We build dismantling lines for recyclers of electric-car batteries, each line to one customer's order.
We need a station for them: a low driverless vehicle that lifts and carries packs on a load stand, and a six-axis arm with a gripper that takes off the pack lids.

1. 50 stations a year, at a cost to us of at most €95,000 each. We supply the fence and the arm's 400 V cabinet.
2. We are machine builders with a small shop: two fitters and a hall crane per station, and €80,000 for all tooling.
3. The pack is 1,705 x 1,220 mm, 335 mm high and 350 kg, on a 1,150 x 1,070 x 150 mm pallet. Heavier ones will come, so the deck must carry 1,000 kg.
4. Pack top at most 1,050 mm above the floor, also while carried.
5. Vehicle at most 1,000 mm wide and 1,500 mm long. Aisles are 2.4 m wide.
6. At least 1.4 m/s fully loaded, over dips of 10 mm under any wheel, with the stand's feet 25 mm clear of the floor.
7. Inside the fence, the pack must turn to any angle while the vehicle stands still.
8. An 8-hour shift on one 48 V charge, driving a quarter of the time.
9. The vehicle must stop before it reaches a person in its path, at any speed and load (ISO 3691-4).
10. Lids weigh up to 110 kg. They arrive unscrewed, are smooth, have no lifting points, and their rims lie flat on the pack. The lid's top is 230 mm above the pack's base. The smallest flat on top is 860 x 1,040 mm; others are longer.
11. No lid may drop within 5 minutes of losing power or air.
12. The arm carries 210 kg at its flange, gripper included. The flange follows ISO 9409-1-125-6-M10.
13. Lids go to racks on any side, at pack height, up to 2.4 m from the arm's centre.
14. At most 2,200 kg without the pack; some lines stand on upper floors.

**Design reasoning**

**Where the weight goes**

1. The arm stands on the floor, not on the vehicle. An arm for 210 kg at this reach weighs about 1.1 t, more than the deck's 1,000 kg. On its own riser it also leaves the vehicle free to fetch the next pack.

2. The vehicle is sized for 1,360 kg rolling: 1,000 kg of load and about 360 kg of its own. Today's load is only some 500 kg with stand and pallet.

**Getting under a pack**

3. The vehicle drives under the stand. Forks would need a counterweight behind the load, and 1,500 mm of length leaves no room for one. The stand is 420 mm high with its underside at 360. The lowered deck lies at 330 and its pin tips at 350. A stroke of 60 mm closes the 30 mm gap and lifts the feet 30. The pack's top then stands at 420 + 30 + 150 + 335 = 935 mm.

4. The stand lies loose on rubber pads over two tapered pins, 24 mm in 25 mm holes. Their 4 mm tips catch a docking error of 10 mm. One camera reads floor codes; another looks up through the deck.

5. One motor lifts on four Tr32 x 6 screws, joined by a hollow centre gear. Four motors would cost three more drives and could run out of step. The motor's 2.4 N m through 20:1 gives 48 N m at the screws, and 48 x 2π / 0.006 x 0.3 efficiency = 15 kN. The load and about 100 kg of deck need 10.8 kN. The thread's 3.8° lead is below the friction angle of about 5.7°, so it locks by itself.

6. A slewing ring between lift plate and deck turns the pack. The motor gives 1.3 x 40 x 119/17 = 364 N m, about 300 after losses.

**Keeping the drive wheels on the floor**

7. Six supports on a rigid frame would let a drive wheel hang over a dip. Each drive wheel therefore shares a rocker with a castor, and two more castors share an end beam. The chassis rests on three pivots. At 3° of swing a side rocker takes 410 x tan 3° = 21 mm between wheel and castor, and the end beam 24 mm.

8. Each 200 mm wheel has a 20:1 gearbox: 2.4 x 20 x 0.9 = 43 N m, and 1.57 m/s at 3,000 rpm. Two wheels pull 860 N. Rolling takes about 1,360 x 9.81 x 0.02 = 267 N.

9. Stopping sets the scanner field. With 0.15 s of response and 0.63 m/s² from worn brakes, the vehicle needs 0.24 + 1.95 = 2.19 m from full speed. The field is 2,700 long and 2,100 wide. Its corners lie 2,900 mm away, inside the scanner's 3,000, and it fits the aisle.

**Reaching the far rack**

10. The links are 312, 1,075, 225 and 1,280 mm. With the lower arm at its 76° limit the wrist reaches 312 + 1,043 + 1,300 = 2,655 mm. Cups on a lid at 800 mm put the wrist at 1,811 mm. From a base on the floor, the 2.4 m rack would need 2,379 mm from shoulder to wrist, and the arm has 2,375. A 650 mm riser cuts this to 2,145.

11. J2 is the hardest axis. At full reach the payload asks 210 x 9.81 x 2.34 = 4,800 N m, and the arm's own weight brings this to about 10,400. A larger reducer and motor would cost more on every station. A 22 kN gas spring on a 250 mm crank takes 5,500, which leaves 4,900 against 5,280 rated. That 7% rests on estimated masses and a spring at full force; both must be worked out before release, and a stronger spring chosen if they use it up.

12. The wrist motors sit behind the elbow and drive through three concentric shafts. Moving two 12 kg motors 1.55 m out to the wrist would add 2 x 12 x 9.81 x 1.55 = 365 N m, nearly all of the 380 that J2 has to spare. For the same reason forearm and wrist are cast aluminium, while base, turret, lower arm and elbow are ductile iron. The price is that the wrist axes are coupled, and the controller must correct for it.

13. The other axes, with the tool hanging down:
   - J1 carries no weight. About 2,900 kg m² reach 120°/s in 0.8 s at 7,840 N m peak.
   - J3 needs about 4,100 N m with the forearm level and has 4,900.
   - At rest J4 and J5 see up to 110 x 9.81 x 0.1 = 110 N m from an off-centre lid and have 1,360 each. J6 then stands upright and only turns the load, with 735.
   - Every reducer is bought with its main bearings and seal inside.

14. J1 turns 370°, so a fixed stop would block it. Its stop pin pushes a sliding dog 87 mm to either side first.

**Holding a smooth lid**

15. Jaws find no edge while the rim lies on the pack, so the gripper uses vacuum. Eight 160 mm cups stand in two rows 840 mm apart; their lips span 1,000 of the 1,040 mm flat. On the shortest lid six seal and two overhang, so each cup has its own circuit. A shared one would leak through the open pair.

16. Six cups carry 180 N each, and roughly 240 N on the worst, against 700. At 120°/s and 2.4 m out, the swing adds 10.5 m/s² sideways, held only by friction of about 0.5: 240 + 110 x 10.5 / (6 x 0.5) = 625 N, a margin of 1.1 where vacuum lifting asks for 2. So with a lid on the controller keeps this to 3 m/s², or 350 N, which means about 60°/s out there and a longer cycle; the friction and emergency stops are to be tested on real lids. Without power the ejectors go on drawing. Without air, check valves hold each cup. At a leak below 1 mbar/s, not yet tested, falling from 0.8 bar to the 0.27 that this needs (0.8 x 240/700) takes 530 s.

17. The cups sit on clamped aluminium tubes, so a fitter can move them along the rails for a customer's packs.

**Cables**

18. The arm's bundle is 54 mm thick. It rises through a 62 mm plastic guard tube in J1 and is clamped at base, turret and elbow. A 48 mm hose with a spring return feeds the gripper. In the vehicle, the moving turntable motor's lead takes the stroke in a loop on a bulkhead.

**Making 50 a year**

- Arm links and motor covers: sand castings, eight patterns in all. Die-casting tools would break the tooling limit, and welded links need more fitting hours. The shapes carry draft, and only seats, faces and holes are machined.
- Chassis, covers and riser: laser-cut steel, welded or screwed. Stand: sawn tube, welded.
- The wrist's shafts are turned from 42CrMo4; the hard-worked gears are hobbed from 16MnCr5.
- Ten motors come in four types.

**Assembly and service**

1. Anchor the riser and bolt on the base, with the J1 seal in place before its reducer.
2. Build outward, each reducer before the next link, except J3's, which comes fitted in the elbow. The wrist housing is screwed on before the J5 reducer, which would block the driver.
3. Fit the gripper.
4. Weld the chassis; add rockers, lift, turntable, electrics and covers; then load the stand.
5. In service, hatches open at the drive wheels, plugs give access to the grease rooms, and pairs of 6 mm holes take a gauge at each axis's zero.

**Check against the brief**

1. Cost: not costed; parts, fitting hours and patterns must be priced before release. The single lift motor, the gas spring, the shared motor types and the sand castings serve it.
2. Labour and tooling: not costed; eight patterns are the main tooling.
3. Deck load: met by the lift, 15 kN against 10.8. Not shown for the 8 mm deck plate, whose bending outside the slewing ring must be worked out.
4. Pack top: met, 935 mm, and 975 with the longer stroke in 6.
5. Vehicle: met, 878 x 1,320 mm over the bumpers.
6. Speed 1.57 m/s and dips 21 mm: met. Feet: 30 mm clear on a level floor. A drive wheel in a 10 mm dip lowers its pivot by 10 x 255/410 = 6 mm and the stand's corner foot by about 14, which leaves 16: missed there. The lift needs 80 mm of stroke, with the body's top, deck and stand 20 higher, which leaves 50 - 14 = 36, of which tyres, deck and stand may sag 11. A lifted lid would then stand at 870 mm, above the gripper's cups, which wait at 834, so a higher waiting pose for the arm has to be worked out with it. The model doesn't have this yet.
7. Turning: met. The pack's rounded corners sweep about 1,070 mm from the centre, and the scanners do not see the vehicle's flanks, so turning stays inside the fence. The stand is turned back crosswise before the vehicle drives, or its legs would block the scanner's field.
8. Shift: not shown yet. Two hours at 560 W (267 N x 1.57 m/s at 0.75 efficiency) and eight at an estimated 80 W take 1,760 of 1,920 Wh, without starts, lifts and turns. A battery that has aged by a tenth holds only 1,728, so a larger one must be chosen.
9. Stopping: met by calculation on a straight path; to be tested for the standard. Bends outside the fence stay open: the load's corners swing past the unseen flanks, so the vehicle needs side scanners or straight routes. A stand's legs, 1,630 mm apart, would block the aisles' field, and the foam bumper alone stops the vehicle only 28 mm after it touches a person (5 to trip, 15 of response, 8 of braking). So the scanner stays live while docking, below 0.1 m/s, with a field 1,200 wide that passes the legs by 215 on each side. It reaches 300 ahead of the bumper: the vehicle stops in 15 + 8 = 23, and with a tenth more, 100 for the scanner's tolerance and 150 for feet under its plane it needs 275. The charger must therefore stay below that plane, 195 mm above the floor.
10. Lids: met, with about 20 mm beside the lips across the flat and 15 mm along it. The gripper's 3D camera must place it to within that, which is to be tested.
11. Holding: 530 s by calculation; to be tested on real lids.
12. Flange: met, six M10 on 125 mm with an 80 mm recess and a 10 mm pin hole. Payload: not shown yet. With the tool hanging J2 has only 7% in hand, and the gripper's mass must still be added up: a 110 kg lid leaves it 100. With the hand straight out at full reach, its 215 mm add 440 N m and the gripper's length adds more, so J2 and J3 pass their rated torque, though not their peaks of 14,600 and 12,250; the controller must bar that pose at full load. A lid held on edge overloads J5's rating, so lids travel level.
13. Racks: met, 2,145 of 2,375 mm used.
14. Mass: met by estimate, at about 1,915 kg, or 1,990 if the vehicle reaches its full 360 kg. That leaves 210, so the first station must be weighed.

design.py (build123d, millimetres) builds the pieces and their assembly, and ends with product, the parts list, where each made piece names the folder of its shop programs. Its other words: bodies: what moves as one, the first standing still; joins: how the copies of a body hold; joints: a tree, each at 0 in the pose drawn; stops: copies that meet at the end of a range; loops: pins that close a linkage; couples: gears, screws, belts and cables; followers: pushed along until they touch; springs: their two ends; cables: drawn only; order: each copy with the way it comes from, and how far; show: about six seconds of the product at work; stands: false if it is held, hung or bolted down; mounted: what a wall, door or bench holds; pushed: stays until it is moved on; yearly: how many are made in a year; spec: the ratings, loads, sizes and flows of such a product; drives: what moves each axis; tools: tool points with their payload. Part 1 of 7:

FILE: design.py
"""Battery-pack station: an under-ride lifting vehicle with its load stand, and a six-axis arm with a vacuum gripper."""

import math
from bisect import bisect
from collections import defaultdict, namedtuple
from contextlib import contextmanager
from functools import cache
from itertools import accumulate

from build123d import *


def polar(radius, angle, centre=(0, 0)):
    return centre[0] + radius * math.cos(math.radians(angle)), centre[1] + radius * math.sin(math.radians(angle))


def circle_of(d, count, first=None, centre=(0, 0)):
    """A bolt circle; it begins half a step from the first axis unless told otherwise."""
    return [polar(d / 2, (180 / count if first is None else first) + 360 * k / count, centre) for k in range(count)]


def corners(u, v, centre=(0, 0)):
    """Places at plus and minus u and v; two of them if one is 0."""
    return [(centre[0] + a, centre[1] + b) for a in sorted({-u, u}) for b in sorted({-v, v})]


# ---------------------------------------------------------------- standards and fits
PITCH = {3: 0.5, 4: 0.7, 5: 0.8, 6: 1, 8: 1.25, 10: 1.5, 12: 1.75, 16: 2, 20: 2.5}
CLEAR = {3: 3.4, 4: 4.5, 5: 5.5, 6: 6.6, 8: 9, 10: 11, 12: 13.5, 16: 17.5, 20: 22}
CAP_HEAD = {3: (5.5, 2.5), 4: (7, 3), 5: (8.5, 4), 6: (10, 5), 8: (13, 6), 10: (16, 8), 12: (18, 10), 16: (24, 14), 20: (30, 17)}  # ISO 4762: head, key
BUTTON_HEAD = {4: (7.6, 2.2, 2.5), 5: (9.5, 2.75, 3), 6: (10.5, 3.3, 4), 8: (14, 4.4, 5)}  # ISO 7380: head, height, key
BEARINGS = {"6002": (15, 32, 9), "6202": (15, 35, 11), "3202": (15, 35, 16), "61702": (15, 21, 4), "4204": (20, 47, 18), "6005": (25, 47, 12),
            "6006": (30, 55, 13), "3206": (30, 62, 24), "61909": (45, 68, 12), "61830": (150, 190, 20)}
Key = namedtuple("Key", "width height length depth")  # DIN 6885 A; depth in the shaft
SMALL_KEY, TUBE_KEY, LIFT_KEY, MOTOR_KEY = Key(5, 5, 14, 3), Key(6, 6, 14, 3.5), Key(8, 7, 25, 4), Key(10, 8, 50, 5)
LOW_KEY = Key(6, 4, 14, 2.5)  # DIN 6885-3, for thin tubes
SLIDING_KEY = TUBE_KEY._replace(length=40)  # in the J4 shaft's nose
SMALL_NEEDLES, LARGE_NEEDLES = (15, 22, 15), (30, 37, 16)  # drawn cups TA 1515 and HK 3016
THRUST_NEEDLES = (15.1, 28, 4)  # an AXK cage between two AS washers
PRESS, PIN_PRESS, K5 = 0.03, 0.04, 0.01  # interference of a ground shaft in a gear, of a pin in a wall, and in a bearing
SLIP, F7, LEAD_IN = 0.05, 0.03, 0.5  # play of a sliding or bonded fit; play of a ground nose; chamfer
H7, H6 = 0.02, 0.01  # the pilots of motors and reducers are H7/h6: the seat is so much over size, the spigot so much under
FACE_CORD, GASKET_T, SQUEEZED = 2, 2, 1.6  # face seals: O-ring, flat gasket, and the gap of both
CLINCH_HOLE, VENT_D = 5.4, 18
Grommet = namedtuple("Grommet", "hole panel bore rim lip")
DOWEL_D, DOWEL_L = 8, 20
DIAMOND_LAND, DIAMOND_RELIEF = {6: 0.8, 8: 1, 10: 1}, 1  # a diamond pin's head: the width of its two lands, and its relief on each side
SMALL_HEAD = 6  # of a diamond pin under an open hole, whose rim shuts in the thicker shank
P6 = 0.02  # interference of a diamond pin's shank in its H7 hole
EDGE_BREAK = 0.25  # on cut edges that a hand meets
CIRCLIPS = {25: (23.9, 1.3, 1.2), 30: (28.6, 1.6, 1.5), 50: (47, 2.15, 2)}  # DIN 471: groove's diameter and width, ring's thickness
MIDDLE = [(0, 0)]

# ---------------------------------------------------------------- bought drives
Servo = namedtuple("Servo", "label square pilot circle bolt shaft reach key flange stator brake encoder kg")
MAIN_SERVO = Servo("AC servo motor 400 V 5.5 kW, 30 N m, 4000 rpm, with shaft seal, brake and absolute encoder", 174, 114.3, 200, 12, 35, 70, MOTOR_KEY, 18, 150, 45, 30, 25)
WRIST_SERVO = Servo("AC servo motor 400 V 2.7 kW, 12 N m, 4000 rpm, with shaft seal, brake and absolute encoder", 130, 110, 145, 8, 24, 50, LIFT_KEY, 14, 118, 38, 26, 12)
DRIVE_SERVO = Servo("servo motor 48 V 750 W, 2.4 N m, 3000 rpm, with encoder and a 2.4 N m spring brake for emergency stops of 1 kJ", 80, 70, 90, 6, 19, 35, TUBE_KEY, 10, 92, 36, 22, 3.6)
TURN_SERVO = Servo("servo motor 48 V 400 W, 1.3 N m, 3000 rpm, with brake and encoder", 60, 50, 70, 5, 14, 30, SMALL_KEY, 8, 78, 32, 20, 1.8)
SERVO_PILOT, SERVO_SHOULDER, END_THREAD = 5, 8, {6: 16, 8: 19, 12: 28}  # DIN 332 D: depth of the thread in a shaft's end
ANGLED_SOCKET, HYBRID_PLUG = (23, 19, 24), (26, 58, 10)  # M23. Socket: diameter, axis beyond the flange's edge, reach; plug: diameter, length, lap on the socket

Reducer = namedtuple("Reducer", "od body spigot flange length bolt circle count out out_bolt out_circle out_angles ratio rated kg")
WRIST_BOLTS = tuple(side * a for side in (1, -1) for a in range(30, 180, 30))
J1_REDUCER = Reducer(440, 370, 25, 30, 85, 12, 410, 16, 340, 16, 290, tuple(side * a for side in (1, -1) for a in range(70, 131, 15)), 185, 3136, 80)
J2_REDUCER = Reducer(395, 335, 40, 30, 100, 12, 368, 16, 290, 16, 230, tuple(range(15, 360, 30)), 220, 7000, 102)
J3_REDUCER = Reducer(325, 270, 35, 30, 85, 12, 298, 12, 240, 16, 190, tuple(range(0, 360, 40)), 210, 4900, 57)
HOLLOW_REDUCER = Reducer(230, 195, 15, 18, 60, 8, 213, 12, 170, 10, 136, WRIST_BOLTS, 81, 1400, 17)
J6_REDUCER = Reducer(190, 156, 12, 18, 55, 8, 173, 8, 132, 8, 98, tuple(range(15, 360, 30)), 57, 784, 9.3)
OUTPUT_PROUD, OUTPUT_RECESS, O_RING_CORD, CASE_THREAD = 10, 5, 3, {8: 19, 12: 23}
INPUT_GEAR_D, INPUT_HUB, DRAW_SEAT = 40, (52, 65), 80
INPUT_GEAR_L = {"J1": 100, "J2": 190, "J3": 140}
SLEEVE_D, SLEEVE_L, NOSE_BEARING_SUNK = 60, 50, 8

# ---------------------------------------------------------------- vehicle: body
BODY_W, BODY_L, BODY_R, SKIN = 850, 1150, 130, 2
BELLY_Z, FLOOR_Z, BODY_TOP = 25, 35, 283
SEAM_Y, SEAM_GAP = 300, 1
WALL_X, WALL_T, WALL_Y = 210, 6, (-326, 500)  # inner frame
BULKHEAD_Y = (WALL_Y[0], 262)
WALL_WINDOWS = [(-245, 110, 110, 110), (40, 225, 150, 50), (215, 120, 70, 100), (440, 225, 50, 50)]  # y, z, length, height
BULKHEAD_WINDOW, WINDOW_R = (0, 245, 300, 44), 14
POST_W, POST_T, POST_SCREW_Z, POST_SCREW_U = 40, 10, (62, 266), 10
FRONT_POST_X, REAR_POST_X = 89, 265
HATCH, HATCH_Z, HATCH_LAP = (280, 180), 140, 20  # over each drive wheel
HATCH_SCREWS = corners(HATCH[0] / 2 - HATCH_LAP / 2, HATCH[1] / 2 - HATCH_LAP / 2, (0, HATCH_Z))
EDGE_H, EDGE_T, EDGE_LEAD_AT = 30, 14, (-130, 40)
EDGE_REACH, EDGE_R = 85, 200  # at the ends the bumper leads the scanner by 33 and the switches by 44
EDGE_SCREWS, EDGE_SIDE_SCREW = [(x, 44) for x in (-210, 0, 210)], (-425, 44)
LAMP_Z, LAMP_H, LAMP_T, LAMP_ARC = 198, 22, 5, 48
SONAR_Z, SONAR_D, SONAR_ANGLE, LEAD_HOLE = 238, 18, 32, 9
PanelUnit = namedtuple("PanelUnit", "width height bezel body deep screws at")
DISPLAY, DISPLAY_GLASS = PanelUnit(182, 128, 7, (170, 104), 36, (70, 59), (-202, 146)), (165, 104)  # a 7 inch panel is 165 x 100, and 154 x 86 of it are lit
SCANNER = PanelUnit(130, 64, 7, (106, 80), 50, (60, 27), (0, 206))  # one at each end, 106 x 80 x 102, hood down: it scans 195 above the floor
SCANNER_AXIS, SCANNER_HOOD, SCANNER_PLUG = 9, (86, 74), (16, 14, 22)  # the mirror's axis, ahead of the skin; hood: diameters; plug: diameter, length, height
CHARGE_PLATE = PanelUnit(120, 56, 10, (96, 32), 22, (55, 23), (175, 84))  # the charger's sprung arm reaches it over the bumper
SPEAKER_AT, SPEAKER_SQUARE, SPEAKER_HOLES, GRILLE_PITCH = (0, 118), 92, 38, 9
SWITCH_PLATE, SWITCH_PLATE_AT, SWITCH_STEP = (150, 92), (192, 136), 36
SWITCH_D, BUTTON_D = 22, 16
BUTTONS_AT = [(170, 68), (226, 68)]
REAR_STOP_AT, ANTENNA_AT, ANTENNA = (-170, 220), (170, 220), (16, 48, 14)  # antenna: stud, dome, height

# ---------------------------------------------------------------- vehicle: running gear
WHEEL_D, WHEEL_W, TRACK, RIM_D = 200, 50, 700, 160
WHEEL_WEB, WHEEL_PILOT, WHEEL_SCREWS, WHEEL_DRAW = (10, 22), 40, circle_of(66, 6), 18  # draw: room to pull a wheel off its pilot
GEARBOX_SQUARE, GEARBOX_T, GEARBOX_X, GEARBOX_CORE = 110, 92, 270, 44
GEARBOX_SIDE_SCREWS = [(u, w) for u in (-42, 42) for w in (-32, 4)]
GEARBOX_BACK_SCREWS = corners(25, 44)
ROCKER_X, ROCKER_T, PIVOT_Y, PIVOT_Z, ROCKER_SWING = 300, 20, 155, 100, 3
ROCKER_NECK, ROCKER_R = 54, 8  # a side rocker's depth where it reaches over its gearbox, and its corners
CASTOR_Y, BEAM_Y, BEAM_CASTOR_X = PIVOT_Y + 255, -420, 225
CASTOR_H, CASTOR_D, CASTOR_TRAIL, CASTOR_PLATE, CASTOR_WELL = 115, 75, 26, 100, 156
CASTOR_SCREWS, PAD_T = corners(38, 38), 10
BUFFER_D, BUFFER_H, BUFFER_REACH = 30, 30, 68
ROCKER_BELOW = FLOOR_Z + BUFFER_H - PIVOT_Z + round((BUFFER_REACH + BUFFER_D / 2) * math.tan(math.radians(ROCKER_SWING)), 1)
SEAT_T, SEAT_FOOT, SEAT_R, SEAT_SCREW, PIN_D, PIN_MIDDLE = 20, (102, 15), 31, 41, 25, 24

# ---------------------------------------------------------------- vehicle: lift and turntable
STROKE, OVERRUN, RAISED = 60, 2, 30
LIFT_MODULE, CENTRE_TEETH, SCREW_TEETH, LIFT_TEETH, RING_TEETH, TURN_TEETH = 3, 111, 30, 48, 119, 17
SCREW_ANGLES, CENTRE_GEAR_CLAMPS = (45, 135, 225, 315), circle_of(260, 4)
SCREWS_AT = [polar(LIFT_MODULE * (CENTRE_TEETH + SCREW_TEETH) / 2, a) for a in SCREW_ANGLES]
LIFT_DRIVE_AT = (0, -LIFT_MODULE * (CENTRE_TEETH + LIFT_TEETH) / 2)
TURN_DRIVE_AT = (0, LIFT_MODULE * (RING_TEETH + TURN_TEETH) / 2)
WHEEL_RATIO, LIFT_RATIO, TURN_RATIO = 20, 32, 40
LEAD_D, LEAD, JOURNAL_D = 32, 6, 25  # Tr32 x 6
HOUSING_Z, HOUSING_D, HOUSING_PILOT, HOUSING_FLANGE, HOUSING_SCREWS = (31, 128), 62, 56, (96, 11), circle_of(79, 4)
LOWER_BEARING_Z, GEAR_Z, COLLAR_Z, NUT_Z, NUT_THREAD = 38, (133, 158), 160, 180, 60
LIFT_KEY_Z = sum(GEAR_Z) / 2 - 1
SCREW_TOP = NUT_Z + NUT_THREAD + STROKE + OVERRUN
NUT_D, NUT_FLANGE, NUT_SCREWS, STOP_WASHER = 50, (84, 12), circle_of(68, 4, 0), (39, 8)
COLUMN_BORE, COLUMN_FLANGE, COLUMN_SCREWS, BRIDGE_SCREWS, BRIDGE_T = 126, (200, 10), circle_of(182, 4), circle_of(138, 4), 3
BRIDGE_GROMMET, BRIDGE_LEAD_AT = Grommet(12, BRIDGE_T, 8, 16, 2), (50, 0)
COLUMN_TOP = GEAR_Z[0] + BEARINGS["61830"][2]
PLATE_Z, PLATE_T, PLATE_HALF, PLATE_REAR = 260, 20, 195, 250
SKIRT, SKIRT_AT, SKIRT_R, SKIRT_LAP, SKIRT_GAP = (2 * PLATE_HALF, PLATE_HALF + PLATE_REAR), (0, (PLATE_REAR - PLATE_HALF) / 2), 45, 30, 4
SKIRT_SCREW = 40
GUIDES_AT, GUIDE_BUSH, GUIDE_ROD, GUIDE_HEAD = corners(168, 0, (0, -85)), (30, 34, 40), 150, (46, 14)  # two rods under the lift plate take its side loads
GUIDE_BLOCK, GUIDE_BLOCK_Z, GUIDE_SUNK = 50, (175, 225), 13
GUIDE_BLOCK_SCREWS, NUT_FLOAT = corners(15, 14, (0, sum(GUIDE_BLOCK_Z) / 2)), 0.15
COLUMN_DOWELS, HOUSING_DOWELS, GEARBOX_DOWELS = corners(91, 0), corners(40, 0), corners(44, 0)  # they set the centres of the lift's gears
RING_H, RING_STEP, RING_BORE, RING_RACE = 38, 4, 220, 290
RING_SCREWS, RING_DOWELS, DECK_SCREWS = circle_of(250, 8), corners(125, 0), circle_of(320, 8)
RING_PIN_SEAT, RING_PIN_PILOT = 10.5, 7.4  # the pins' bores end on a step, so no pin drops into the gears
PLANETARY, PLANETARY_PILOT, PLANETARY_SHAFT, PLANETARY_SCREWS = (62, 70), 40, 16, circle_of(70, 4)
TURN_FACE, END_WASHERS, END_WASHER_T = 24, {6: 25, 8: 40}, 1.5
DECK, DECK_R, DECK_T, DECK_PAD = (820, 1080), 120, 8, (110, 400, 4)
DECK_Z = PLATE_Z + PLATE_T + RING_H
BEARER_X, DECK_PAD_Y, ZERO_AT, ZERO_HOLE = 250, 300, (-80, 226), 30
DECK_HOLE, DECK_WINDOW, DECK_WINDOW_SCREWS = 160, (200, 4), circle_of(180, 4)

# ---------------------------------------------------------------- vehicle: electrics
Unit = namedtuple("Unit", "label width depth height bolt grams finish fins")
EAR, EAR_T = 14, 3
BATTERY = Unit("lithium iron phosphate battery 48 V 40 Ah, 120 A, 240 A for 10 s, with protection board and thermistor", 340, 180, 170, 6, 20000, "dark grey paint", 0)
SERVO_DRIVE = Unit("servo drive 48 V, 20 A, 60 A peak, CAN, safe torque off and brake output", 120, 76, 38, 4, 450, "black paint", 5)
PROXIMITY = Unit("inductive proximity switch 24 V, block form, 8 mm to all metals", 30, 18, 32, 4, 45, "yellow plastic", 0)
CAMERA = Unit("code-reading camera 24 V 4 W with ring light", 50, 50, 34, 4, 170, "black paint", 0)
CHARGE_MODULE = Unit("charging module 48 V with ideal diode and 50 A fuse", 70, 52, 34, 4, 300, "aluminium", 4)
TRAY_UNITS = {
    "Computer": (Unit("fanless industrial computer 24 V 25 W with gyro and CAN", 150, 110, 50, 4, 1300, "black paint", 7), (-225, -410)),
    "Radio": (Unit("wireless client 24 V 5 W", 80, 28, 40, 4, 180, "grey plastic", 0), (-65, -488)),
    "Safety controller": (Unit("programmable safety controller 24 V, PL e, 20 inputs, with contact-edge and speed monitoring", 68, 70, 46, 4, 350, "yellow plastic", 0), (56, -462)),
    "Converter": (Unit("DC converter 48 V to 24 V 150 W, with input fuse and current limit", 100, 56, 34, 4, 480, "aluminium", 4), (90, -385)),
    "Contactor": (Unit("two-pole DC contactor 48 V 150 A, coil 24 V", 66, 56, 42, 4, 420, "black plastic", 0), (250, -455)),
    "Branch fuses": (Unit("fuse block 80 V: two 50 A slow ways on one stud, and a separate 6 A way", 44, 56, 32, 4, 140, "black plastic", 0), (156, -462))}
TRAY_Z, TRAY_T, TRAY_W, TRAY_DEEP, TRAY_LIP = 178, 3, 660, 184, 40
TRAY_SCREWS = [(x, TRAY_Z + 27) for x in (-180, -60, 60, 180)]
BOARD, BOARD_T, BOARD_AT, STANDOFF_H = (110, 80), 1.6, (-62, -410), 10
BOARD_HOLES = corners(50, 35) + corners(0, 35)
BOARD_PLUGS, BOARD_PLUG_H = {"supply": (36, 31), "CAN": (-36, 31), "lift": (-16, 31), "far end": (17, 31), "near end": (-26, -31), "speaker": (20, -31)}, 10
BATTERY_AT, CHARGE_MODULE_AT = (0, 372), (-114, 496)
PLUS_POLE, POLE_BOSS, FUSE_BLOCK, FUSE_SEAT = (110, 64), (22, 3), (64, 44, 28), 8  # both fuses sit on the battery's plus pole
PClip = namedtuple("PClip", "screw end run arc")  # from the cable's axis to the screw and to the legs' end; the rubber's straight run and its arc
P_CLIPS = {8: PClip(12.5, 18.5, 4.7, 281), 10: PClip(13, 19, 5.34, 285)}  # by bore; the larger one grips the soft 11 mm feed
P_CLIP_W, P_CLIP_T, P_CLIP_LINER, P_CLIP_WIDE, P_CLIP_BEND, P_CLIP_HOLE, P_CLIP_LEGS = 12, 0.8, 1.5, 14.4, 1.5, 5.3, 1.8
HARNESS_RAIL, HARNESS_Y, HARNESS_Z = (40, 4), (-430, 380), 230  # carries the battery's leads along the right side
HARNESS_CLIPS = {side: [(y + 10 * side, HARNESS_Z) for y in range(-400, 351, 250)] for side in (1, -1)}  # the minus lead lies above the screws, the plus lead below
FEED_CLIPS, LOOP_CLIPS = [(x, 140) for x in (-180, 0, 180)], [(x, 62) for x in (-120, -20, 80)]  # on the bulkheads: the left drives' feed, the turntable motor's lead
DRIVES_AT, LIMITS_AT = [(-190, 232), (320, 232)], [(SCREWS_AT[0][1], 192), (SCREWS_AT[0][1], 218)]

# ---------------------------------------------------------------- stand and load
STAND_W, STAND_L, STAND_H, TUBE, TUBE_WALL, TUBE_R = 1750, 1100, 420, 60, 3, 6
FOOT_T, GUSSET, GUSSET_T, HEAD_WAY = 6, 50, 6, 15
GUIDE_X, GUIDE = 555, (64, 58, 6)
PROFILE, PROFILE_SLOT, PROFILE_GRID, PROFILE_PAD_H = (80, 160), (8, 4, 20, 11), 40, 18  # slot 8: mouth, lip, width, depth
PALLET, PALLET_FORKS = (1150, 1070, 150), (278, 390, 110)
PACK_X, PACK_L, PACK_Z = (-795, 910), 1220, (615, 665, 677)  # underside of the wings, flange
PACK_LID, PACK_HUMP = (-290, 865, 800), (-770, -440, 905)

# ---------------------------------------------------------------- arm: axes and pose
ARM_AT, RISER_H = (-140, 1780), 650
SHOULDER, LOWER_ARM, ELBOW_RISE, FOREARM, HAND = (312, 670), 1075, 225, 1280, 215
J1_POSE, J3_POSE, J5_POSE = 16, 35, 55
FOREARM_AXIS = [(0, ELBOW_RISE)]
DRAFT, CLAMP_SINK = 2, 22
J1_RANGE, J2_RANGE, J3_RANGE = (-185, 185), (-60, 76), (-239, 73)
Rim = namedtuple("Rim", "axis centre radius angle w")  # a place on a round face
BUNDLE_D, CABLE_CLAMP, CABLE_CLAMP_SEAT, CABLE_CLAMP_SCREW, CABLE_EAR = 54, (104, 40, 72), 60, 40, 12  # clamp: width, length, height; half of the ear that carries it
# The hard stops behind the controller's limits. A pin's neck is the weak link: struck at full speed and load it folds, and the pin is replaced
#   J1, 5.8 kJ: 31 degrees at 220 kN, 250 MPa in the iron seat. J2, 3.3 kJ: 13 degrees at 130 kN, 220 MPa. J3, 1.2 kJ: 5 degrees at 240 kN, 310 MPa.
StopPin = namedtuple("StopPin", "d neck at face grip proud buffer")  # buffer: diameter, length, and how far the pin stands beyond it
STOP_PINS = {"J1": StopPin(70, 45, (283, 0), 295, 90, 71, (65, 24, 1)), "J2": StopPin(60, 50, polar(260, -44, SHOULDER), 28, 105, 137, (84, 32, 6)),
             "J3": StopPin(60, 50, polar(196, 7), 118, 100, 79, (84, 32, 6))}
STOP_CORE, STOP_BOSS_BACK, STOP_LUG, NECK_CONE = 52, {"J2": -84, "J3": -3.5}, (175, 140, 66), 6  # lug: length, height, half width
J1_STOP_CORE = (62, 94)  # the J1 pin's blind seat is cored: diameter, depth
BUFFER_BUSH = 55  # the buffers of J2 and J3 are cast on steel bushes, which slip off their pins

# ---------------------------------------------------------------- arm: riser and base
RISER_FLOOR, RISER_TOP, RISER_BOX, RISER_WALL, RISER_RIB = (900, 25), (660, 25), 440, 12, (190, 320)
ANCHORS = corners(400, 400) + corners(400, 130)
BASE_FOOT, BASE_H, BASE_SEAT = (620, 40), 215, 37
BASE_BOLTS, BASE_CLAMPS = corners(272, 228) + corners(228, 272), corners(110, 280)
BASE_DRUM = [(0, 30), (256, 30), (254, 42), (240, 56), (230, 170), (227, BASE_H), (0, BASE_H)]
GREASE_FLOOR, FLOOR_BORE, J1_SEAL = (166, 182), 90, (80, 100, 10)  # the floor and the shaft seal that keep J1's grease under its reducer
SEAL_RAMP = (1.5, 4)  # leads the centre tube into the seal's lip: rise, length
BASE_ROOM = [(0, -40), (216, -40), (216, 0), (210, 148), (194, GREASE_FLOOR[0]), (FLOOR_BORE / 2, GREASE_FLOOR[0]), (FLOOR_BORE / 2, GREASE_FLOOR[1]), (176, GREASE_FLOOR[1]), (181, GREASE_FLOOR[1] + 4), (181, BASE_H + 40), (0, BASE_H + 40)]
SOCKET_FACE, SOCKET_Z, SOCKET_BOX, SOCKET_WINDOW, SOCKET_PLATE = -330, 105, (260, 190), (190, 100), (230, 140, 5)
SOCKET_PLATE_SCREWS = corners(105, 60, (0, SOCKET_Z))
ARM_SOCKET = Unit("heavy-duty keyed modular socket, 42 poles or air, 400 V 40 A", 64, 42, 34, 4, 320, "grey paint", 0)
CELL_BOX = Unit("battery box 6 V for absolute encoders", 64, 42, 44, 4, 380, "black plastic", 0)
SOCKETS_AT, SOCKET_HOLE = [(48 * (k - 1.5), SOCKET_Z) for k in range(4)], 38
EARTH_AT, EARTH_LUG = (-20, 16), (12.5, 2, 6.8, 21)  # lug: width, palm, barrel, reach
BASE_CLAMP_X, CABLE_SHELF = -120, (235, 110, 10)
STOP_PAD_Z, STOP_PLATE, STOP_PLATE_SUNK = 196, (92, 290, 25), 13
STOP_SHOULDER, STOP_PLAY = (22, 12), 0.6  # the plate lies between two shoulders of the base, which take the blow: length, height
STOP_AT, STOP_SCREWS = (-STOP_PINS["J1"].at[0], 0), corners(30, 129)
DOG_D, DOG_H, DOG_FOOT, DOG_TRAVEL = 40, 50, (60, 10), 87  # the turret pushes the dog along its slot, and so turns more than once

# ---------------------------------------------------------------- arm: turret and balancer
J1_FACE = BASE_H + J1_REDUCER.length
TURRET_R, TURRET_TOP, TURRET_SEAT, CABLE_BORE = 232, 336, 330, 90
J1_MOTOR_AT, J1_MOTOR_Z = (-135, 0), 345
J2_FACE, J2_MOTOR_Y = 30, -150
J2_BARREL = [(0, J2_MOTOR_Y), (136, J2_MOTOR_Y), (146, -140), (160, -95), (196, -40), (205, -22), (206, 0), (205, J2_FACE), (0, J2_FACE)]
J2_ROOM = [(0, -200), (53, -200), (53, -122), (112, -122), (124, -110), (138, -80), (160, -40), (163, -12), (163, 80), (0, 80)]
TURRET_NECK = [(325, 52, 205, -104, 100, 3, 0), (380, 62, 250, -104, 84, 3, 0), (440, 74, 325, -104, 48, 3, 0), (500, 96, 390, -104, 24, 3, 0), (560, 122, 400, -92, 22, 3, 0), (620, 150, 380, -60, 20, 3, 0)]
TURRET_HOLLOW = [(350, 82, 200, -80, 66, 3, -20), (400, 90, 250, -80, 46, 3, -25), (450, 102, 305, -80, 16, 3, -35), (500, 120, 350, -82, -22, 3, -50), (560, 160, 360, -76, -30, 3, -52)]
BALANCER_AT, BALANCER_Y, BALANCER_CRANK, BALANCER_D = (-450, SHOULDER[1]), 185, 250, 150
TURRET_TAIL = [(-402, 324, 24), (-292, 324, 24), (*BALANCER_AT, 76)]
TURRET_HEEL, HEEL_HALF, TAIL_HALF, BALANCER_CORE = [(-412, 319, 23), (-180, 319, 23)], 148, 42, 32
TAIL_FOOT, TAIL_FOOT_HALF = [(-394, 338, 36), (-300, 338, 36)], 100
TAIL_HOLLOW, TAIL_MOUTH, TAIL_WALL = [(-384, 330, 18), (-314, 330, 18), (-421, 572, 54)], (-349, 0), 20  # the tail is a box, cored from below
TURRET_PORT, TURRET_PLUGS = (170, 400), (-102, 66)  # J2's drains; its grease goes in at the lower arm's hub and through the reducer
PORT_FLAT = [(0, 68), (13, 68), (16, 96), (0, 96)]  # a cast flat on the neck's slope, where the drain's drill starts
J2_VENT, J1_PORTS = Rim("Y", SHOULDER, 205, 75, -20), corners(0, 85)
TURRET_CLAMP_AT, GUARD_TUBE, GUARD_TUBE_Z, GUARD_COLLAR = (112, 850), (62, 72, 82), (163, 360), 6  # tube: bore, seat, collar
CENTRE_FACE, CENTRE_FLANGE, CENTRE_SEAT, CENTRE_SCREWS = J1_FACE + 12, (128, 11.5), 6, circle_of(110, 4)  # the centre tube's flange lies in a recess under the turret
CENTRE_PILOT = CENTRE_FLANGE[0] - 0.15  # its rim is ground in one with the seal's track, and centres it
TURRET_CLAMPS = {"Z": corners(60, 195), "Y": [(-375, 450), TURRET_PORT]}
EYE_D, EYE_W, BALANCER_PIN, PIN_GRIP, PIN_WASHER = 76, 47, 40, 50, (56, 6)

# ---------------------------------------------------------------- arm: lower arm
J3_FACE, J3_MOTOR_Y = 120, -12
J2_OUT, J3_OUT, ARM_WEB, ARM_PARTING, ARM_WALL = J2_FACE + J2_REDUCER.length, J3_FACE + J3_REDUCER.length, 30, 245, 12
LOWER_HUB, UPPER_HUB = (182, 305), (156, 350)  # radius, outer face
LOWER_ARM_ROWS = [(*row, 3.5, ARM_PARTING) for row in [(70, -152, 152, 150, 292), (220, -144, 146, 136, 300), (390, -124, 128, 150, 314), (580, -108, 112, 200, 336), (800, -106, 108, 206, 344), (1010, -124, 124, 212, 338)]]
ARM_HOLLOW, ARM_WINDOWS, ARM_WINDOW_D = (110, 975), [(0, 290), (0, 740)], 76
ARM_GROMMETS, ARM_GROMMET_Y = (Grommet(75, 22, BUNDLE_D, 84, 3), Grommet(80, 22, 0, 89, 3)), (135, 201)  # the lower one grips the bundle; the upper window is a hand hole
OUTLET_AT, OUTLET_X, OUTLET_D, OUTLET_GROMMET = (ARM_PARTING, 840), 132, 88, Grommet(62, 12, BUNDLE_D, 70, 3)  # the bundle leaves by the front edge, beside the elbow's sweep
J2_LUGS, J2_LUG, J3_LUG = (49, -121), ((260, 28), (130, 32)), (190, 50, 166)  # J2: angles, and reach and radius of tip and root; J3: below the axis, diameter, face
GATE_X, GATE_FLAT = polar(J2_LUG[0][0], J2_LUGS[1])[0], 243  # under the lower lug, where the gate is milled off

# ---------------------------------------------------------------- arm: elbow and forearm
GEARCASE_X, GEARCASE_D, MOTOR_PLATE_T, ELBOW_NOSE = -200, 384, 20, 215
ELBOW_SHELL = [(0, GEARCASE_X), (190, GEARCASE_X), (190, -178), (172, -166), (166, -130), (150, -108), (122, -98), (112, -80), (110, 150), (118, 178), (135, 188), (135, ELBOW_NOSE), (0, ELBOW_NOSE)]
ELBOW_ROOM = [(0, -260), (150, -260), (150, -128), (142, -122), (27, -122), (27, -98), (80, -94), (94, -76), (94, 150), (76, 180), (76, 275), (0, 275)]
J3_BARREL = [(0, -4), (160, -2), (172, 0), (168, J3_FACE), (0, J3_FACE)]
J3_POCKET = [(0, 18), (112, 18), (124, 30), (131, J3_FACE + 10), (0, J3_FACE + 10)]
ELBOW_WEB = [(0, 20, 120), (-40, 190, 50), (105, 190, 45)]
GEARCASE_BEARING_X, GREASE_PORTS, ELBOW_CLAMPS = -108, corners(102, 0), corners(56, 0, FOREARM_AXIS[0])
GEARCASE_PORTS = [Rim("X", FOREARM_AXIS[0], 169, angle, -148) for angle in (90, 225)]  # filler and drain
ELBOW_CLAMP_AT, ELBOW_CLAMP_TILT = (-140, -183), 25
WRIST_MODULE, PINION_TEETH, WHEEL_TEETH, EAR_TEETH, WRIST_FACE = 2.5, 30, 54, 48, 18
MOTOR_RADIUS = WRIST_MODULE * (PINION_TEETH + WHEEL_TEETH) / 2
PINION_HUB, PINION_SCREW_Z = 44, 17
MOTOR_ANGLES = {"J4": 0, "J5": 120, "J6": 240}
WHEEL_X = {"J4": -148, "J5": -170, "J6": -192}  # rear faces
MOTOR_PLATE_SCREWS = [polar(172, a + side * 44) for a in MOTOR_ANGLES.values() for side in (1, -1)]
MOTOR_PLATE_DOWELS = [polar(172, 60), polar(172, 300)]
HOOD_L, HOOD_R, HOOD_T, HOOD_HOLE, HOOD_ANGLES, HOOD_VENTS = 236, 90, 2, 40, (60, 150, 240, 330), circle_of(170, 12)
HOOD_GROMMET, HOOD_OUTSIDE = Grommet(HOOD_HOLE, HOOD_T, 32, 48, 2.2), GEARCASE_D / 2 + 0.1 + HOOD_T
HOOD_INLETS = [Rim("Z", (0, 0), HOOD_OUTSIDE, angle, z) for angle in range(225, 316, 30) for z in (45, 75, 105)]  # air comes in below and leaves at the end
HOSE_HOLDER_ANGLE, HOSE_HOLDER_SCREWS, HOSE_HOLDER_FOOT = 120, corners(8, 0, (0, MOTOR_PLATE_T / 2)), 10
HOSE_HOLDER_EYE, HOSE_HOLDER_L = 44, 55
COVER_W, COVER_L, COVER_T, COVER_END, COVER_SCREWS = 198, 237, 4, 10, corners(62, 0)
COVER_VENTS, COVER_SLOT = corners(60, 24) + corners(60, 52), 50
COVER_SPOT_D, COVER_SEAT = 13, COVER_L - 2  # spot faces under the screw heads
J4_FACE, FOREARM_SPIGOT, FOREARM_FLANGE, FOREARM_SCREWS = FOREARM - 370, 160, 24, circle_of(240, 10, 0)
FLANGE_WASHER = (13, 20, 2)  # ISO 7092, hardened, between the forearm's screws and its aluminium
FOREARM_SHELL = [(0, ELBOW_NOSE - 6), (135, ELBOW_NOSE - 6), (135, 241), (110, 244), (102, 256), (96, 450), (86, 700), (86, 830), (98, 862), (118, 880), (118, J4_FACE), (0, J4_FACE)]
SEAL_WALL, J4_SEAL, J4_PORT_X = (848, 870), (50, 65, 8), 884  # the wall and shaft seal that keep J4's grease in the nose
FOREARM_ROOM = [(0, 140), (68, 140), (68, 245), (88, 275), (83, 450), (73, 700), (73, SEAL_WALL[0] - 6), (67, SEAL_WALL[0]), (28, SEAL_WALL[0]), (28, SEAL_WALL[1]), (67, SEAL_WALL[1]), (73, SEAL_WALL[1] + 6),
                (73, J4_FACE + 70), (0, J4_FACE + 70)]
RETURN_UNIT = Unit("spring return for a 48 mm robot hose", 300, 150, 96, 8, 4200, "grey paint", 0)
HOSE_D, RETURN_EYE = 48, (104, 62)
RETURN_X, SADDLE_X, FOREARM_PAD_Z, SADDLE_T, HOSE_EYE = 440, 800, 112, 20, (96, 130)

# ---------------------------------------------------------------- arm: wrist
Mitre = namedtuple("Mitre", "teeth face bore hub foot front back key")  # foot: the face that takes the thrust; front and back: from the apex
LARGE_MITRE, SMALL_MITRE = Mitre(32, 13, 30, 42, 37, 38, 78, LOW_KEY), Mitre(18, 9, 15, 28, 27, 16, 34, SMALL_KEY)
EAR_STEP = WRIST_MODULE * EAR_TEETH
CROSS_X = -2 * EAR_STEP
J4_OUT, J5_FACE, WRIST_WEB = J4_FACE + HOLLOW_REDUCER.length - FOREARM, -105, 18
J5_OUT, FLANGE_T = J5_FACE + HOLLOW_REDUCER.length, 20
J6_FACE = HAND - FLANGE_T - J6_REDUCER.length
ROOT_FRONT, ROOT_R, ROOT_BORE, WRIST_ROOM_D = -182, 100, 104, 156
PRESSURE_PLATE, PLATE_SEAT = (18, 6), (155.4, 2)  # hard steel arcs spread the output screws' 49 kN to 140 MPa on the aluminium; their machined seat: diameter, depth
HEAD_SEAT, HEAD_SEAT_ARC = 25, (35, 150)  # in the head it is two tracks of that width beside the boss
EAR_FLOOR, EAR_FACE, EAR_POCKET, EAR_COVER_R, EAR_COVER_T = -122, -166, 132, 92, 10
EAR_NOSE, EAR_TAIL, EAR_HAUNCH = 119, 100, (-136, -54)  # the haunch runs from that x on the ear to that y on the root
EAR_LAND = 79
EAR_SCREWS = [p for k in range(7) for p in corners(0, EAR_LAND, (CROSS_X * k / 6, 0))] + [polar(EAR_LAND, turn + a, (x, 0)) for x, turn in ((0, 0), (CROSS_X, 180)) for a in (-54, -18, 18, 54)]
EAR_DOWELS, EAR_PORTS = corners(EAR_STEP + EAR_LAND, 0, (-EAR_STEP, 0)), [(-60, 50), (-180, -50)]
EAR_GEAR_W, INNER_TRAIN, OUTER_TRAIN, CROSS_SHOULDER = 16, 126, 145, 120  # from the forearm's axis
CROSS_BEARING, CROSS_CLIP, CROSS_SPACER = (91, 115), (65, 2.15), (30.1, 37, 5)  # DIN 472 groove: diameter, width
HEAD_SIDE, HEAD_BACK, HEAD_R, HEAD_FLOOR, J6_PORT_X = 94, -74, 110, 105, 125
HEAD_RIBS, IDLER_ROOT, BEARING_SPACER = (-38, 4, 46), 20, (15.1, 19, 7)
IDLER_SEAT = (14, 7)  # a blind seat in the ear's cover carries the idler pin's far end: diameter, depth
HEAD_BEARING_X, HEAD_BOSS = SMALL_MITRE.back + BEARING_SPACER[2], 48
CAP_D, CAP_T, CAP_SCREWS, CAP_PORTS = 188, 6, circle_of(174, 6), corners(0, 58)
TOOL_SCREWS, TOOL_DOWEL, TOOL_RECESS, TOOL_FLANGE_D = circle_of(125, 6, 0), [polar(62.5, 30)], 80, 160  # ISO 9409-1-125-6-M10
LongShaft = namedtuple("LongShaft", "d body bore rear front nose journal keys")  # nose and journal: the lengths of diameter d before and behind the body
LONG_SHAFTS = {"J4": LongShaft(45, J4_SEAL[0], 33, WHEEL_X["J4"], J4_FACE + 30, SLEEVE_L, GEARCASE_BEARING_X - WHEEL_X["J4"], (SLIDING_KEY, LOW_KEY)),
               "J5": LongShaft(30, 30 + K5, BEARINGS["61702"][1], WHEEL_X["J5"], FOREARM + CROSS_X - LARGE_MITRE.front, LARGE_MITRE.back - LARGE_MITRE.front, 0, (LOW_KEY, LOW_KEY)),
               "J6": LongShaft(15, 16, 0, GEARCASE_X - 8, FOREARM + CROSS_X - SMALL_MITRE.front, 600, 39, (SMALL_KEY, SMALL_KEY))}
J4_SPACER, KEY_INSET = (45.1, 51, 10), 9
J4_STUB = (980, 40, 50)  # the J4 shaft's rear end is pressed into its tube: where, diameter, depth

# ---------------------------------------------------------------- arm: zero holes; a two-pin gauge drops into the pair across a joint only at its zero
ZERO_PIN = (6, 8)
ZERO_HOLES = {"Base": [Rim("Z", (0, 0), 228, -115, 200)],
              "Turret": [Rim("Z", (0, 0), TURRET_R, -115, 306), Rim("Y", SHOULDER, 205.5, 0, 15)],
              "Lower arm": [Rim("Y", (0, 0), 171, 0, 138), Rim("Y", (0, LOWER_ARM), 153.5, 200, 212)],
              "Elbow": [Rim("Y", (0, 0), 168.5, 200, 105)],
              "Forearm": [Rim("X", (0, 0), 118, 90, J4_FACE - 10)],
              "Wrist housing": [Rim("X", (0, 0), 99.5, 90, J4_OUT + 10), Rim("Y", (0, 0), EAR_NOSE, 90, J5_FACE - 10)],
              "Wrist head": [Rim("Y", (0, 0), HEAD_R, 90, HEAD_BACK + 12), Rim("X", (0, 0), 101, 90, J6_FACE - 8)],
              "Tool flange": [Rim("Z", (0, 0), TOOL_FLANGE_D / 2, 90, FLANGE_T / 2)]}

# ---------------------------------------------------------------- gripper, from the flange down
CHANGER_D, CHANGER_Z, OUTRIGGER_T = 168, (-85, -160), 10
TOOL_PLATE, TOOL_PLATE_Z, COLUMN_FOOT_SCREWS = (800, 850, 12), -300, circle_of(180, 6, 0)
SPAR_X, SPAR_Z, SPAR_D, SPAR_L, HANGER_Y, HANGER_W, CLAMP_T = (-356, 0, 356), -388, 60, 850, 407, 90, 30
RAIL_Y, RAIL_Z, RAIL_D, RAIL_X, PIPE_WALL = 350, -458, 50, (-560, 730), 4  # both rows of cups fit the lid's flat
CUP_X, CUP_OUT, CUP_D, CUP_H, CUP_Z = (-525, -140, 140, 525), 70, 160, 44, -796
CUPS_AT = [(x, side * (RAIL_Y + CUP_OUT)) for side in (-1, 1) for x in CUP_X]
PLUNGER_D, PLUNGER_ROD, PLUNGER_TRAVEL, PLUNGER_SPRING = 30, 16, 40, (24, 2.5, 110)  # spring: outside, wire, fitted length
HOLDER_H, HOLDER_W, CROSS_W, CLAMP_SLIT, CLAMP_LUG = 70, 50, 80, 3, 11
SIGHT_WINDOW = (222, 200, 160)  # the camera's inner optic looks through the tool plate: x, width, depth
VISION = Unit("structured-light 3D camera 24 V 40 W, 460 long, projector and lens 340 apart", 440, 86, 72, 6, 2900, "black paint", 0)
EJECTOR = Unit("vacuum ejector terminal 24 V, eight separate circuits, each with nozzle, check valve, normally open suction valve, normally shut blow-off valve and vacuum switch", 112, 190, 140, 6, 3400, "black plastic", 0)
EJECTOR_SLICE, EJECTOR_PORT = 20, (14, 8, 30)  # one slice a cup, and the supply's in the middle; a push-in port: diameter, length, height
RANGEFINDER = Unit("laser distance sensor 24 V", 60, 22, 44, 4, 110, "grey plastic", 0)
VISION_X, EJECTOR_DROP = 380, 195
SENSOR_FRAME, SENSOR_FRAME_X, RANGEFINDER_AT = (230, 84, 6), -615, (-640, 22)
SLEEVE_TOP, SPRING_TOP, CUP_TOP = HOLDER_H / 2 + 22, -HOLDER_H / 2 - 110, CUP_Z + CUP_H - RAIL_Z  # from the rail
CAP_OUTLET = (26, 0, SLEEVE_TOP + 20)


# ================================================================ features
# Places across an axis are (y, z) for X, (x, z) for Y and (x, y) for Z; w runs along it.
def spot(axis, u, v, w):
    return Vector({"X": (w, u, v), "Y": (u, w, v), "Z": (u, v, w)}[axis])


def station(axis, w):
    return {"X": Plane.YZ.offset(w), "Y": Plane.XZ.offset(-w), "Z": Plane.XY.offset(w)}[axis]


def boss(d, w0, w1, at=MIDDLE, axis="Z", mode=Mode.ADD):
    with BuildSketch(station(axis, w0)) as rounds:
        with Locations(*at):
            Circle(d / 2)
    extrude(rounds.sketch, w1 - w0, dir=spot(axis, 0, 0, 1), mode=mode)


def hole(d, w0, w1, at=MIDDLE, axis="Z"):
    boss(d, w0, w1, at, axis, Mode.SUBTRACT)


def block(width, depth, w0, w1, at=MIDDLE, axis="Z", r=0, mode=Mode.ADD):
    with BuildSketch(station(axis, w0)) as outline:
        with Locations(*at):
            RectangleRounded(width, depth, r) if r else Rectangle(width, depth)
    extrude(outline.sketch, w1 - w0, dir=spot(axis, 0, 0, 1), mode=mode)


def window(width, depth, w0, w1, at=MIDDLE, axis="Z", r=0):
    block(width, depth, w0, w1, at, axis, r, Mode.SUBTRACT)


def hexagon(flats, z0, z1, mode=Mode.ADD):
    with BuildSketch(station("Z", z0)) as outline:
        RegularPolygon(flats / 2, 6, major_radius=False)
    extrude(outline.sketch, z1 - z0, mode=mode)


def tap(m, mouth, end, at=MIDDLE, axis="Z"):
    """Blind threads; the core hole runs three pitches further."""
    hole(m, mouth, end, at, axis)
    hole(round(m - PITCH[m], 2), end, end + math.copysign(3 * PITCH[m], end - mouth), at, axis)


def spun(profile, at=(0, 0), axis="Z", mode=Mode.ADD, blend=0):
    """A profile of (radius, w) revolved; blend rounds its gentle corners."""
    along = spot(axis, 0, 0, 1)
    across = spot(axis, 0, 1, 0) if axis == "X" else spot(axis, 1, 0, 0)
    with BuildSketch(Plane(spot(axis, *at, 0), across, across.cross(along))) as half:
        Polygon(*profile, align=None)
        for a, b, c in zip(profile, profile[1:], profile[2:]) if blend else ():
            before, after = Vector(b) - Vector(a), Vector(c) - Vector(b)
            turn = before.get_angle(after)
            if 0.5 < turn < 75 and a[0] and c[0]:
                radius = min(blend, 0.4 * min(before.length, after.length)) / math.tan(math.radians(turn / 2))
                fillet(half.vertices().sort_by_distance((*b, 0))[0], radius)
    revolve(half.sketch.faces(), Axis(spot(axis, *at, 0), along), mode=mode)


def stepped(start, *steps):
    """The line of a stepped shaft or bore: each step is (diameter, where it ends)."""
    ends = [start, *(end for _, end in steps)]
    return [(d / 2, w) for (d, end), begin in zip(steps, ends) for w in (begin, end)]


def turned(outside, inside=None, lead_in=LEAD_IN):
    """A turned body along Z, with a chamfer on each square outer corner."""
    line = outside + (inside or [(0, outside[0][1]), (0, outside[-1][1])])[::-1]
    profile = []
    for a, b, c in zip(line[-1:] + line, line, line[1:] + line[:1]):
        before, after = Vector(b) - Vector(a), Vector(c) - Vector(b)
        if b[0] and before.normalized().cross(after.normalized()).Z > 0.99 and min(before.length, after.length) > 2.5 * lead_in:
            profile += [tuple(Vector(b) - before.normalized() * lead_in)[:2], tuple(Vector(b) + after.normalized() * lead_in)[:2]]
        else:
            profile.append(b)
    spun(profile)


def seat(d, mouth, floor, at=(0, 0), axis="Z"):
    """A fitting bore with a lead-in at its mouth."""
    inward = math.copysign(LEAD_IN, floor - mouth)
    spun([(0, mouth), (d / 2 + LEAD_IN, mouth), (d / 2, mouth + inward), (d / 2, floor), (0, floor)], at, axis, Mode.SUBTRACT)


def clamp_holes(w0, w1, at, axis="Z", sunk=False):
    """For the screws that hold a piece on the machine; sunk if the face at w0 is milled over their heads"""
    hole(CLEAR[8], w0, w1, at, axis)
    for p in at if sunk else ():
        spun([(0, w0), (CLAMP_SINK / 2, w0), (0, w0 + math.copysign(CLAMP_SINK / 2, w1 - w0))], p, axis, Mode.SUBTRACT)


def on_rim(rim):
    """The plane that touches a round face there; its z looks outward."""
    return Plane(spot(rim.axis, *polar(rim.radius, rim.angle, rim.centre), rim.w), z_dir=spot(rim.axis, *polar(1, rim.angle), 0))


def rim_holes(d, depth, rims):
    with Locations(*(on_rim(rim).offset(-depth) for rim in rims)):
        Cylinder(d / 2, depth + 3, align=(Align.CENTER, Align.CENTER, Align.MIN), mode=Mode.SUBTRACT)


def stop_seat(axis):
    pin = STOP_PINS[axis]
    seat(pin.d, pin.face, pin.face + (pin.grip if axis == "J1" else -pin.grip), pin.at, "Z" if axis == "J1" else "Y")


def stop_core(axis):
    """The cored hole under a stop pin, through which a bent one is driven out."""
    with BuildPart() as core:
        boss(STOP_CORE, STOP_BOSS_BACK[axis] - 66, STOP_PINS[axis].face + 20, [STOP_PINS[axis].at], "Y")
    return core.part


def cable_clamp_screws(centre, tilt=0):
    return circle_of(2 * CABLE_CLAMP_SCREW, 2, tilt, centre)


def keyseat(d, key, z):
    with BuildSketch(station("X", d / 2 - key.depth)) as slot:
        with Locations((0, z)):
            SlotOverall(key.length, key.width, rotation=90)
    extrude(slot.sketch, key.height, mode=Mode.SUBTRACT)


def fitted_key(d, key, z):
    """The key that a bought shaft comes with."""
    with BuildSketch(station("X", d / 2 - key.depth)) as slot:
        with Locations((0, z)):
            SlotOverall(key.length, key.width - 0.02, rotation=90)
    extrude(slot.sketch, key.height)


def keyway_top(d, key):
    return d / 2 - key.depth + key.height + 0.3


def keyway(d, key, z0, z1):
    window(keyway_top(d, key), key.width, z0, z1, [(keyway_top(d, key) / 2, 0)])


def shaft_groove(d, low, high):
    spun([(d / 2, low), (d, low), (d, high), (d / 2, high)], mode=Mode.SUBTRACT)


def circlip_groove(d, face, side):
    """Diameter and ends of the groove that lies on that side of a face."""
    return CIRCLIPS[d][0], *sorted((face, face + side * CIRCLIPS[d][1]))

def flank(module, teeth):
    """(radius, half angle of the tooth in degrees) from root to tip: 20 degree involute, backlash 0.05 module."""
    pitch = module * teeth / 2
    base, root = pitch * math.cos(math.radians(20)), pitch - 1.25 * module
    involute = lambda r: math.tan(math.acos(base / r)) - math.acos(base / r)
    half = lambda r: math.degrees((math.pi / 2 - 0.05) / teeth + involute(pitch) - involute(max(r, base)))
    low = max(root, base)
    radii = [root] * (root < base) + [low, pitch, pitch + module]
    return [(r, half(r)) for r in radii]


def cut_teeth(module, teeth, z0, z1):
    """Cuts the gaps of a spur gear; a tooth stands on +x."""
    side, step, edges = flank(module, teeth), 360 / teeth, []
    for middle in (step * k for k in range(teeth)):
        rising, falling = [polar(r, middle - a) for r, a in side], [polar(r, middle + a) for r, a in side]
        crest, following = polar(side[-1][0] + 1, middle), polar(side[0][0], middle + step - side[0][1])
        for points in (rising, falling):
            edges += [Edge.make_three_point_arc(*points[-3:])] + [Edge.make_line(*points[:2])] * (len(points) > 3)
        edges += [Edge.make_line(rising[-1], crest), Edge.make_line(crest, falling[-1]), Edge.make_line(falling[0], following)]
    gaps = Face(Wire.make_circle(side[-1][0] + 2), [Wire(edges)])
    extrude(Pos(0, 0, z0) * gaps, z1 - z0, dir=(0, 0, 1), mode=Mode.SUBTRACT, clean=False)


def tip_d(module, teeth):
    return module * (teeth + 2)


def band(circles):
    """The outline that a band makes round circles (u, v, radius), given anticlockwise."""
    normals = [math.degrees(math.atan2(b[1] - a[1], b[0] - a[0]) - math.acos((a[2] - b[2]) / math.dist(a[:2], b[:2]))) for a, b in zip(circles, circles[1:] + circles[:1])]
    with BuildSketch(mode=Mode.PRIVATE) as outline:
        with BuildLine():
            for k, (a, b) in enumerate(zip(circles, circles[1:] + circles[:1])):
                first, last = normals[k - 1], normals[k]
                ThreePointArc(polar(a[2], first, a), polar(a[2], first + (last - first) % 360 / 2, a), polar(a[2], last, a))
                Line(polar(a[2], last, a), polar(b[2], last, b))
        make_face()
    return outline.face()


def rounded_box(width, depth, r, centre=(0, 0)):
    return [(centre[0] + a * (width / 2 - r), centre[1] + b * (depth / 2 - r), r) for a, b in ((1, 1), (-1, 1), (-1, -1), (1, -1))]


def lobe(circles, parting, ends, axis, edge=0, draft=DRAFT):
    """A cast lobe: drafted from the parting to each of its ends, where its edge is rounded."""
    with BuildPart(mode=Mode.PRIVATE) as shape:
        for end in ends:
            face = station(axis, parting) * band(circles)
            way = spot(axis, 0, 0, math.copysign(1, end - parting))
            extrude(face if face.normal_at().dot(way) > 0 else -face, abs(end - parting), taper=draft)
            if edge:
                fillet(shape.faces().sort_by(Axis((0, 0, 0), way))[-1].edges(), edge)
    add(shape.part)


def cross_section(x, y0, y1, z0, z1, n, mid):
    """The outline across X at x: y0 to y1 wide at height mid, z0 to z1 high. n: 2 an ellipse, 6 nearly square. Both halves lean in by the draft."""
    y, half, edges = (y0 + y1) / 2, (y1 - y0) / 2, []
    for high in (z1 - mid, z0 - mid):
        lean = math.tan(math.radians(DRAFT)) * abs(high)
        turns = [k * math.pi / 400 for k in range(401)]
        rise = [abs(math.sin(t)) ** (2 / n) if 0 < k < 400 else 0 for k, t in enumerate(turns)]
        fine = [Vector(x, y + (half - lean * r) * math.copysign(abs(math.cos(t)) ** (2 / n), math.cos(t)), mid + high * r) for t, r in zip(turns, rise)]
        run = [0, *accumulate((b - a).length for a, b in zip(fine, fine[1:]))]
        spots = [(bisect(run, s := run[-1] * k / 12) - 1, s) for k in range(1, 12)]
        points = [fine[0], *(fine[i] + (fine[i + 1] - fine[i]) * ((s - run[i]) / (run[i + 1] - run[i])) for i, s in spots), fine[-1]]
        ways = [Vector(0, -lean, way * high).normalized() * (run[-1] / 12) for way in (1, -1)]
        edges.append(Edge.make_spline(points, ways, parameters=list(range(13)), scale=False))
    return Wire(edges)


def row_at(rows, x):
    """The row at x, on curves that pass through the given rows and never overshoot them."""
    rates = [[(v - u) / (b[0] - a[0]) for u, v in zip(a, b)] for a, b in zip(rows, rows[1:])]
    slopes = [rates[0], *([2 * p * q / (p + q) if p * q > 0 else 0 for p, q in zip(a, b)] for a, b in zip(rates, rates[1:])), rates[-1]]
    k = min(bisect([r[0] for r in rows], x), len(rows) - 1) - 1
    h = rows[k + 1][0] - rows[k][0]
    t = (x - rows[k][0]) / h
    return [(1 + 2 * t) * (1 - t) ** 2 * a + t * (1 - t) ** 2 * h * p + t * t * (3 - 2 * t) * b + t * t * (t - 1) * h * q for a, b, p, q in zip(rows[k], rows[k + 1], slopes[k], slopes[k + 1])]


def sculpted(rows, wall=0, span=None, count=14):
    """A smooth upright solid through rows (z, x0, x1, y0, y1, fullness, parting); with wall, the room inside it."""
    low, high = span or (rows[0][0], rows[-1][0])
    upright = Plane((0, 0, 0), x_dir=(0, 0, 1), z_dir=(0, 1, 0))
    even = [row_at(rows, low + (high - low) * k / (count - 1)) for k in range(count)]
    return Solid.make_loft([upright * cross_section(z, x0 + wall, x1 - wall, y0 + wall, y1 - wall, n, mid) for z, x0, x1, y0, y1, n, mid in even])


def moved(points, centre):
    return [(u + centre[0], v + centre[1]) for u, v in points]


def case_bolts(reducer, centre=(0, 0)):
    return circle_of(reducer.circle, reducer.count, centre=centre)


def output_bolts(reducer, centre=(0, 0)):
    return [polar(reducer.out_circle / 2, a, centre) for a in reducer.out_angles]


def output_dowel(reducer, centre=(0, 0)):
    return [polar(reducer.out_circle / 2, 0 if reducer is J1_REDUCER else 180, centre)]


def servo_bolts(servo, centre=(0, 0), turn=0):
    return circle_of(servo.circle, 4, 45 + turn, centre)


def ears(unit, centre=(0, 0), upright=False):
    reach = (unit.width + EAR) / 2 + (unit.bolt > 6)
    return corners(0, reach, centre) if upright else corners(reach, 0, centre)


def panel_screws(unit, centre=None):
    return corners(*unit.screws, unit.at if centre is None else centre)


def reducer_seat(reducer, face, inward, centre, axis):
    """The bore and the threads that take a reducer's case."""
    seat(reducer.body + H7, face, face + inward * (reducer.spigot + 2), centre, axis)
    tap(reducer.bolt, face, face + inward * CASE_THREAD[reducer.bolt], case_bolts(reducer, centre), axis)


def output_seat(reducer, face, inward, web, centre, axis, spot_depth=12, spot_d=0):
    """The recess, dowel hole and spot-faced holes with which a link sits on a reducer's output."""
    seat(reducer.out + H7, face - inward * OUTPUT_RECESS, face, centre, axis)
    hole(CLEAR[reducer.out_bolt], face, face + inward * web, output_bolts(reducer, centre), axis)
    hole(spot_d or CAP_HEAD[reducer.out_bolt][0] + 2, face + inward * web, face + inward * (web + spot_depth), output_bolts(reducer, centre), axis)
    dowel_holes(face, inward, output_dowel(reducer, centre), axis)


def dowel_holes(face, inward, at, axis):
    hole(DOWEL_D, face, face + inward * (DOWEL_L / 2 + 1), at, axis)
    hole(DOWEL_D - 0.2, face, face + inward * (DOWEL_L / 2 + 2), at, axis)


def pin_pair_holes(thickness, at):
    """Through holes for a dowel and for a diamond pin's small head."""
    hole(DOWEL_D, 0, thickness, at[:1])
    hole(SMALL_HEAD, 0, thickness, at[1:])


def pilot_recess(servo):
    """The room of the O-ring round a motor's pilot."""
    return math.ceil(servo.pilot) + 2.5 * FACE_CORD


def pilot_seat(servo, face, floor, centre, axis="Z"):
    step = face + math.copysign(SQUEEZED, floor - face)
    hole(pilot_recess(servo), face, step, [centre], axis)
    seat(servo.pilot + H7, step, floor, centre, axis)


def servo_seat(servo, face, floor, centre, axis):
    pilot_seat(servo, face, floor, centre, axis)
    tap(servo.bolt, face, face + math.copysign(1.5 * servo.bolt, floor - face), servo_bolts(servo, centre), axis)


def tight(d):
    """The ground bore of a gear that is pressed on a bearing's journal."""
    return round(d + K5 - PRESS, 2)


# ================================================================ standard parts
@cache
def make_cap_screw(m, length):
    head, key = CAP_HEAD[m]
    with BuildPart() as screw:
        spun([(0, -length), (m / 2, -length), (m / 2, 0), (head / 2, 0), (head / 2, 0.9 * m), (head / 2 - 0.1 * m, m), (0, m)])
        hexagon(key, 0.45 * m, m, Mode.SUBTRACT)
    return screw.part


@cache
def make_button_screw(m, length):
    head, height, key = BUTTON_HEAD[m]
    with BuildPart() as screw:
        spun([(0, -length), (m / 2, -length), (m / 2, 0), (head / 2, 0), (0.45 * head, 0.4 * height), (0.25 * head, height), (0, height)])
        hexagon(key, 0.3 * height, height, Mode.SUBTRACT)
    return screw.part


@cache
def make_set_screw(m, length):
    with BuildPart() as screw:
        turned(stepped(-length, (m, 0)))
        hexagon(m / 2, -m / 2, 0, Mode.SUBTRACT)
    return screw.part


@cache
def make_nut(m, flats, height):
    with BuildPart() as nut:
        hexagon(flats, 0, height)
        hole(m, 0, height)
    return nut.part


@cache
def make_dowel(d):
    with BuildPart() as dowel:
        turned(stepped(0, (d, DOWEL_L)), lead_in=0.8)
    return dowel.part


@cache
def make_diamond_pin(d, shank):
    """Its shank is pressed in; its head bears along y only, and gives along x."""
    with BuildPart() as pin:
        turned(stepped(0, (shank + P6, DOWEL_L / 2), (d - SLIP, DOWEL_L)), lead_in=0.8)
        with BuildSketch(station("Z", DOWEL_L / 2)):
            Circle(d)
            side = [(DIAMOND_LAND[d] / 2, -d / 2), (d / 2 - DIAMOND_RELIEF, 0), (DIAMOND_LAND[d] / 2, d / 2)]
            Polygon(*side, *[(-u, -v) for u, v in side], align=None, mode=Mode.SUBTRACT)
        extrude(amount=DOWEL_L / 2, mode=Mode.SUBTRACT)
    return pin.part


@cache
def make_key(key):
    with BuildPart() as piece:
        with BuildSketch():
            SlotOverall(key.length, key.width)
        extrude(amount=key.height)
    return piece.part
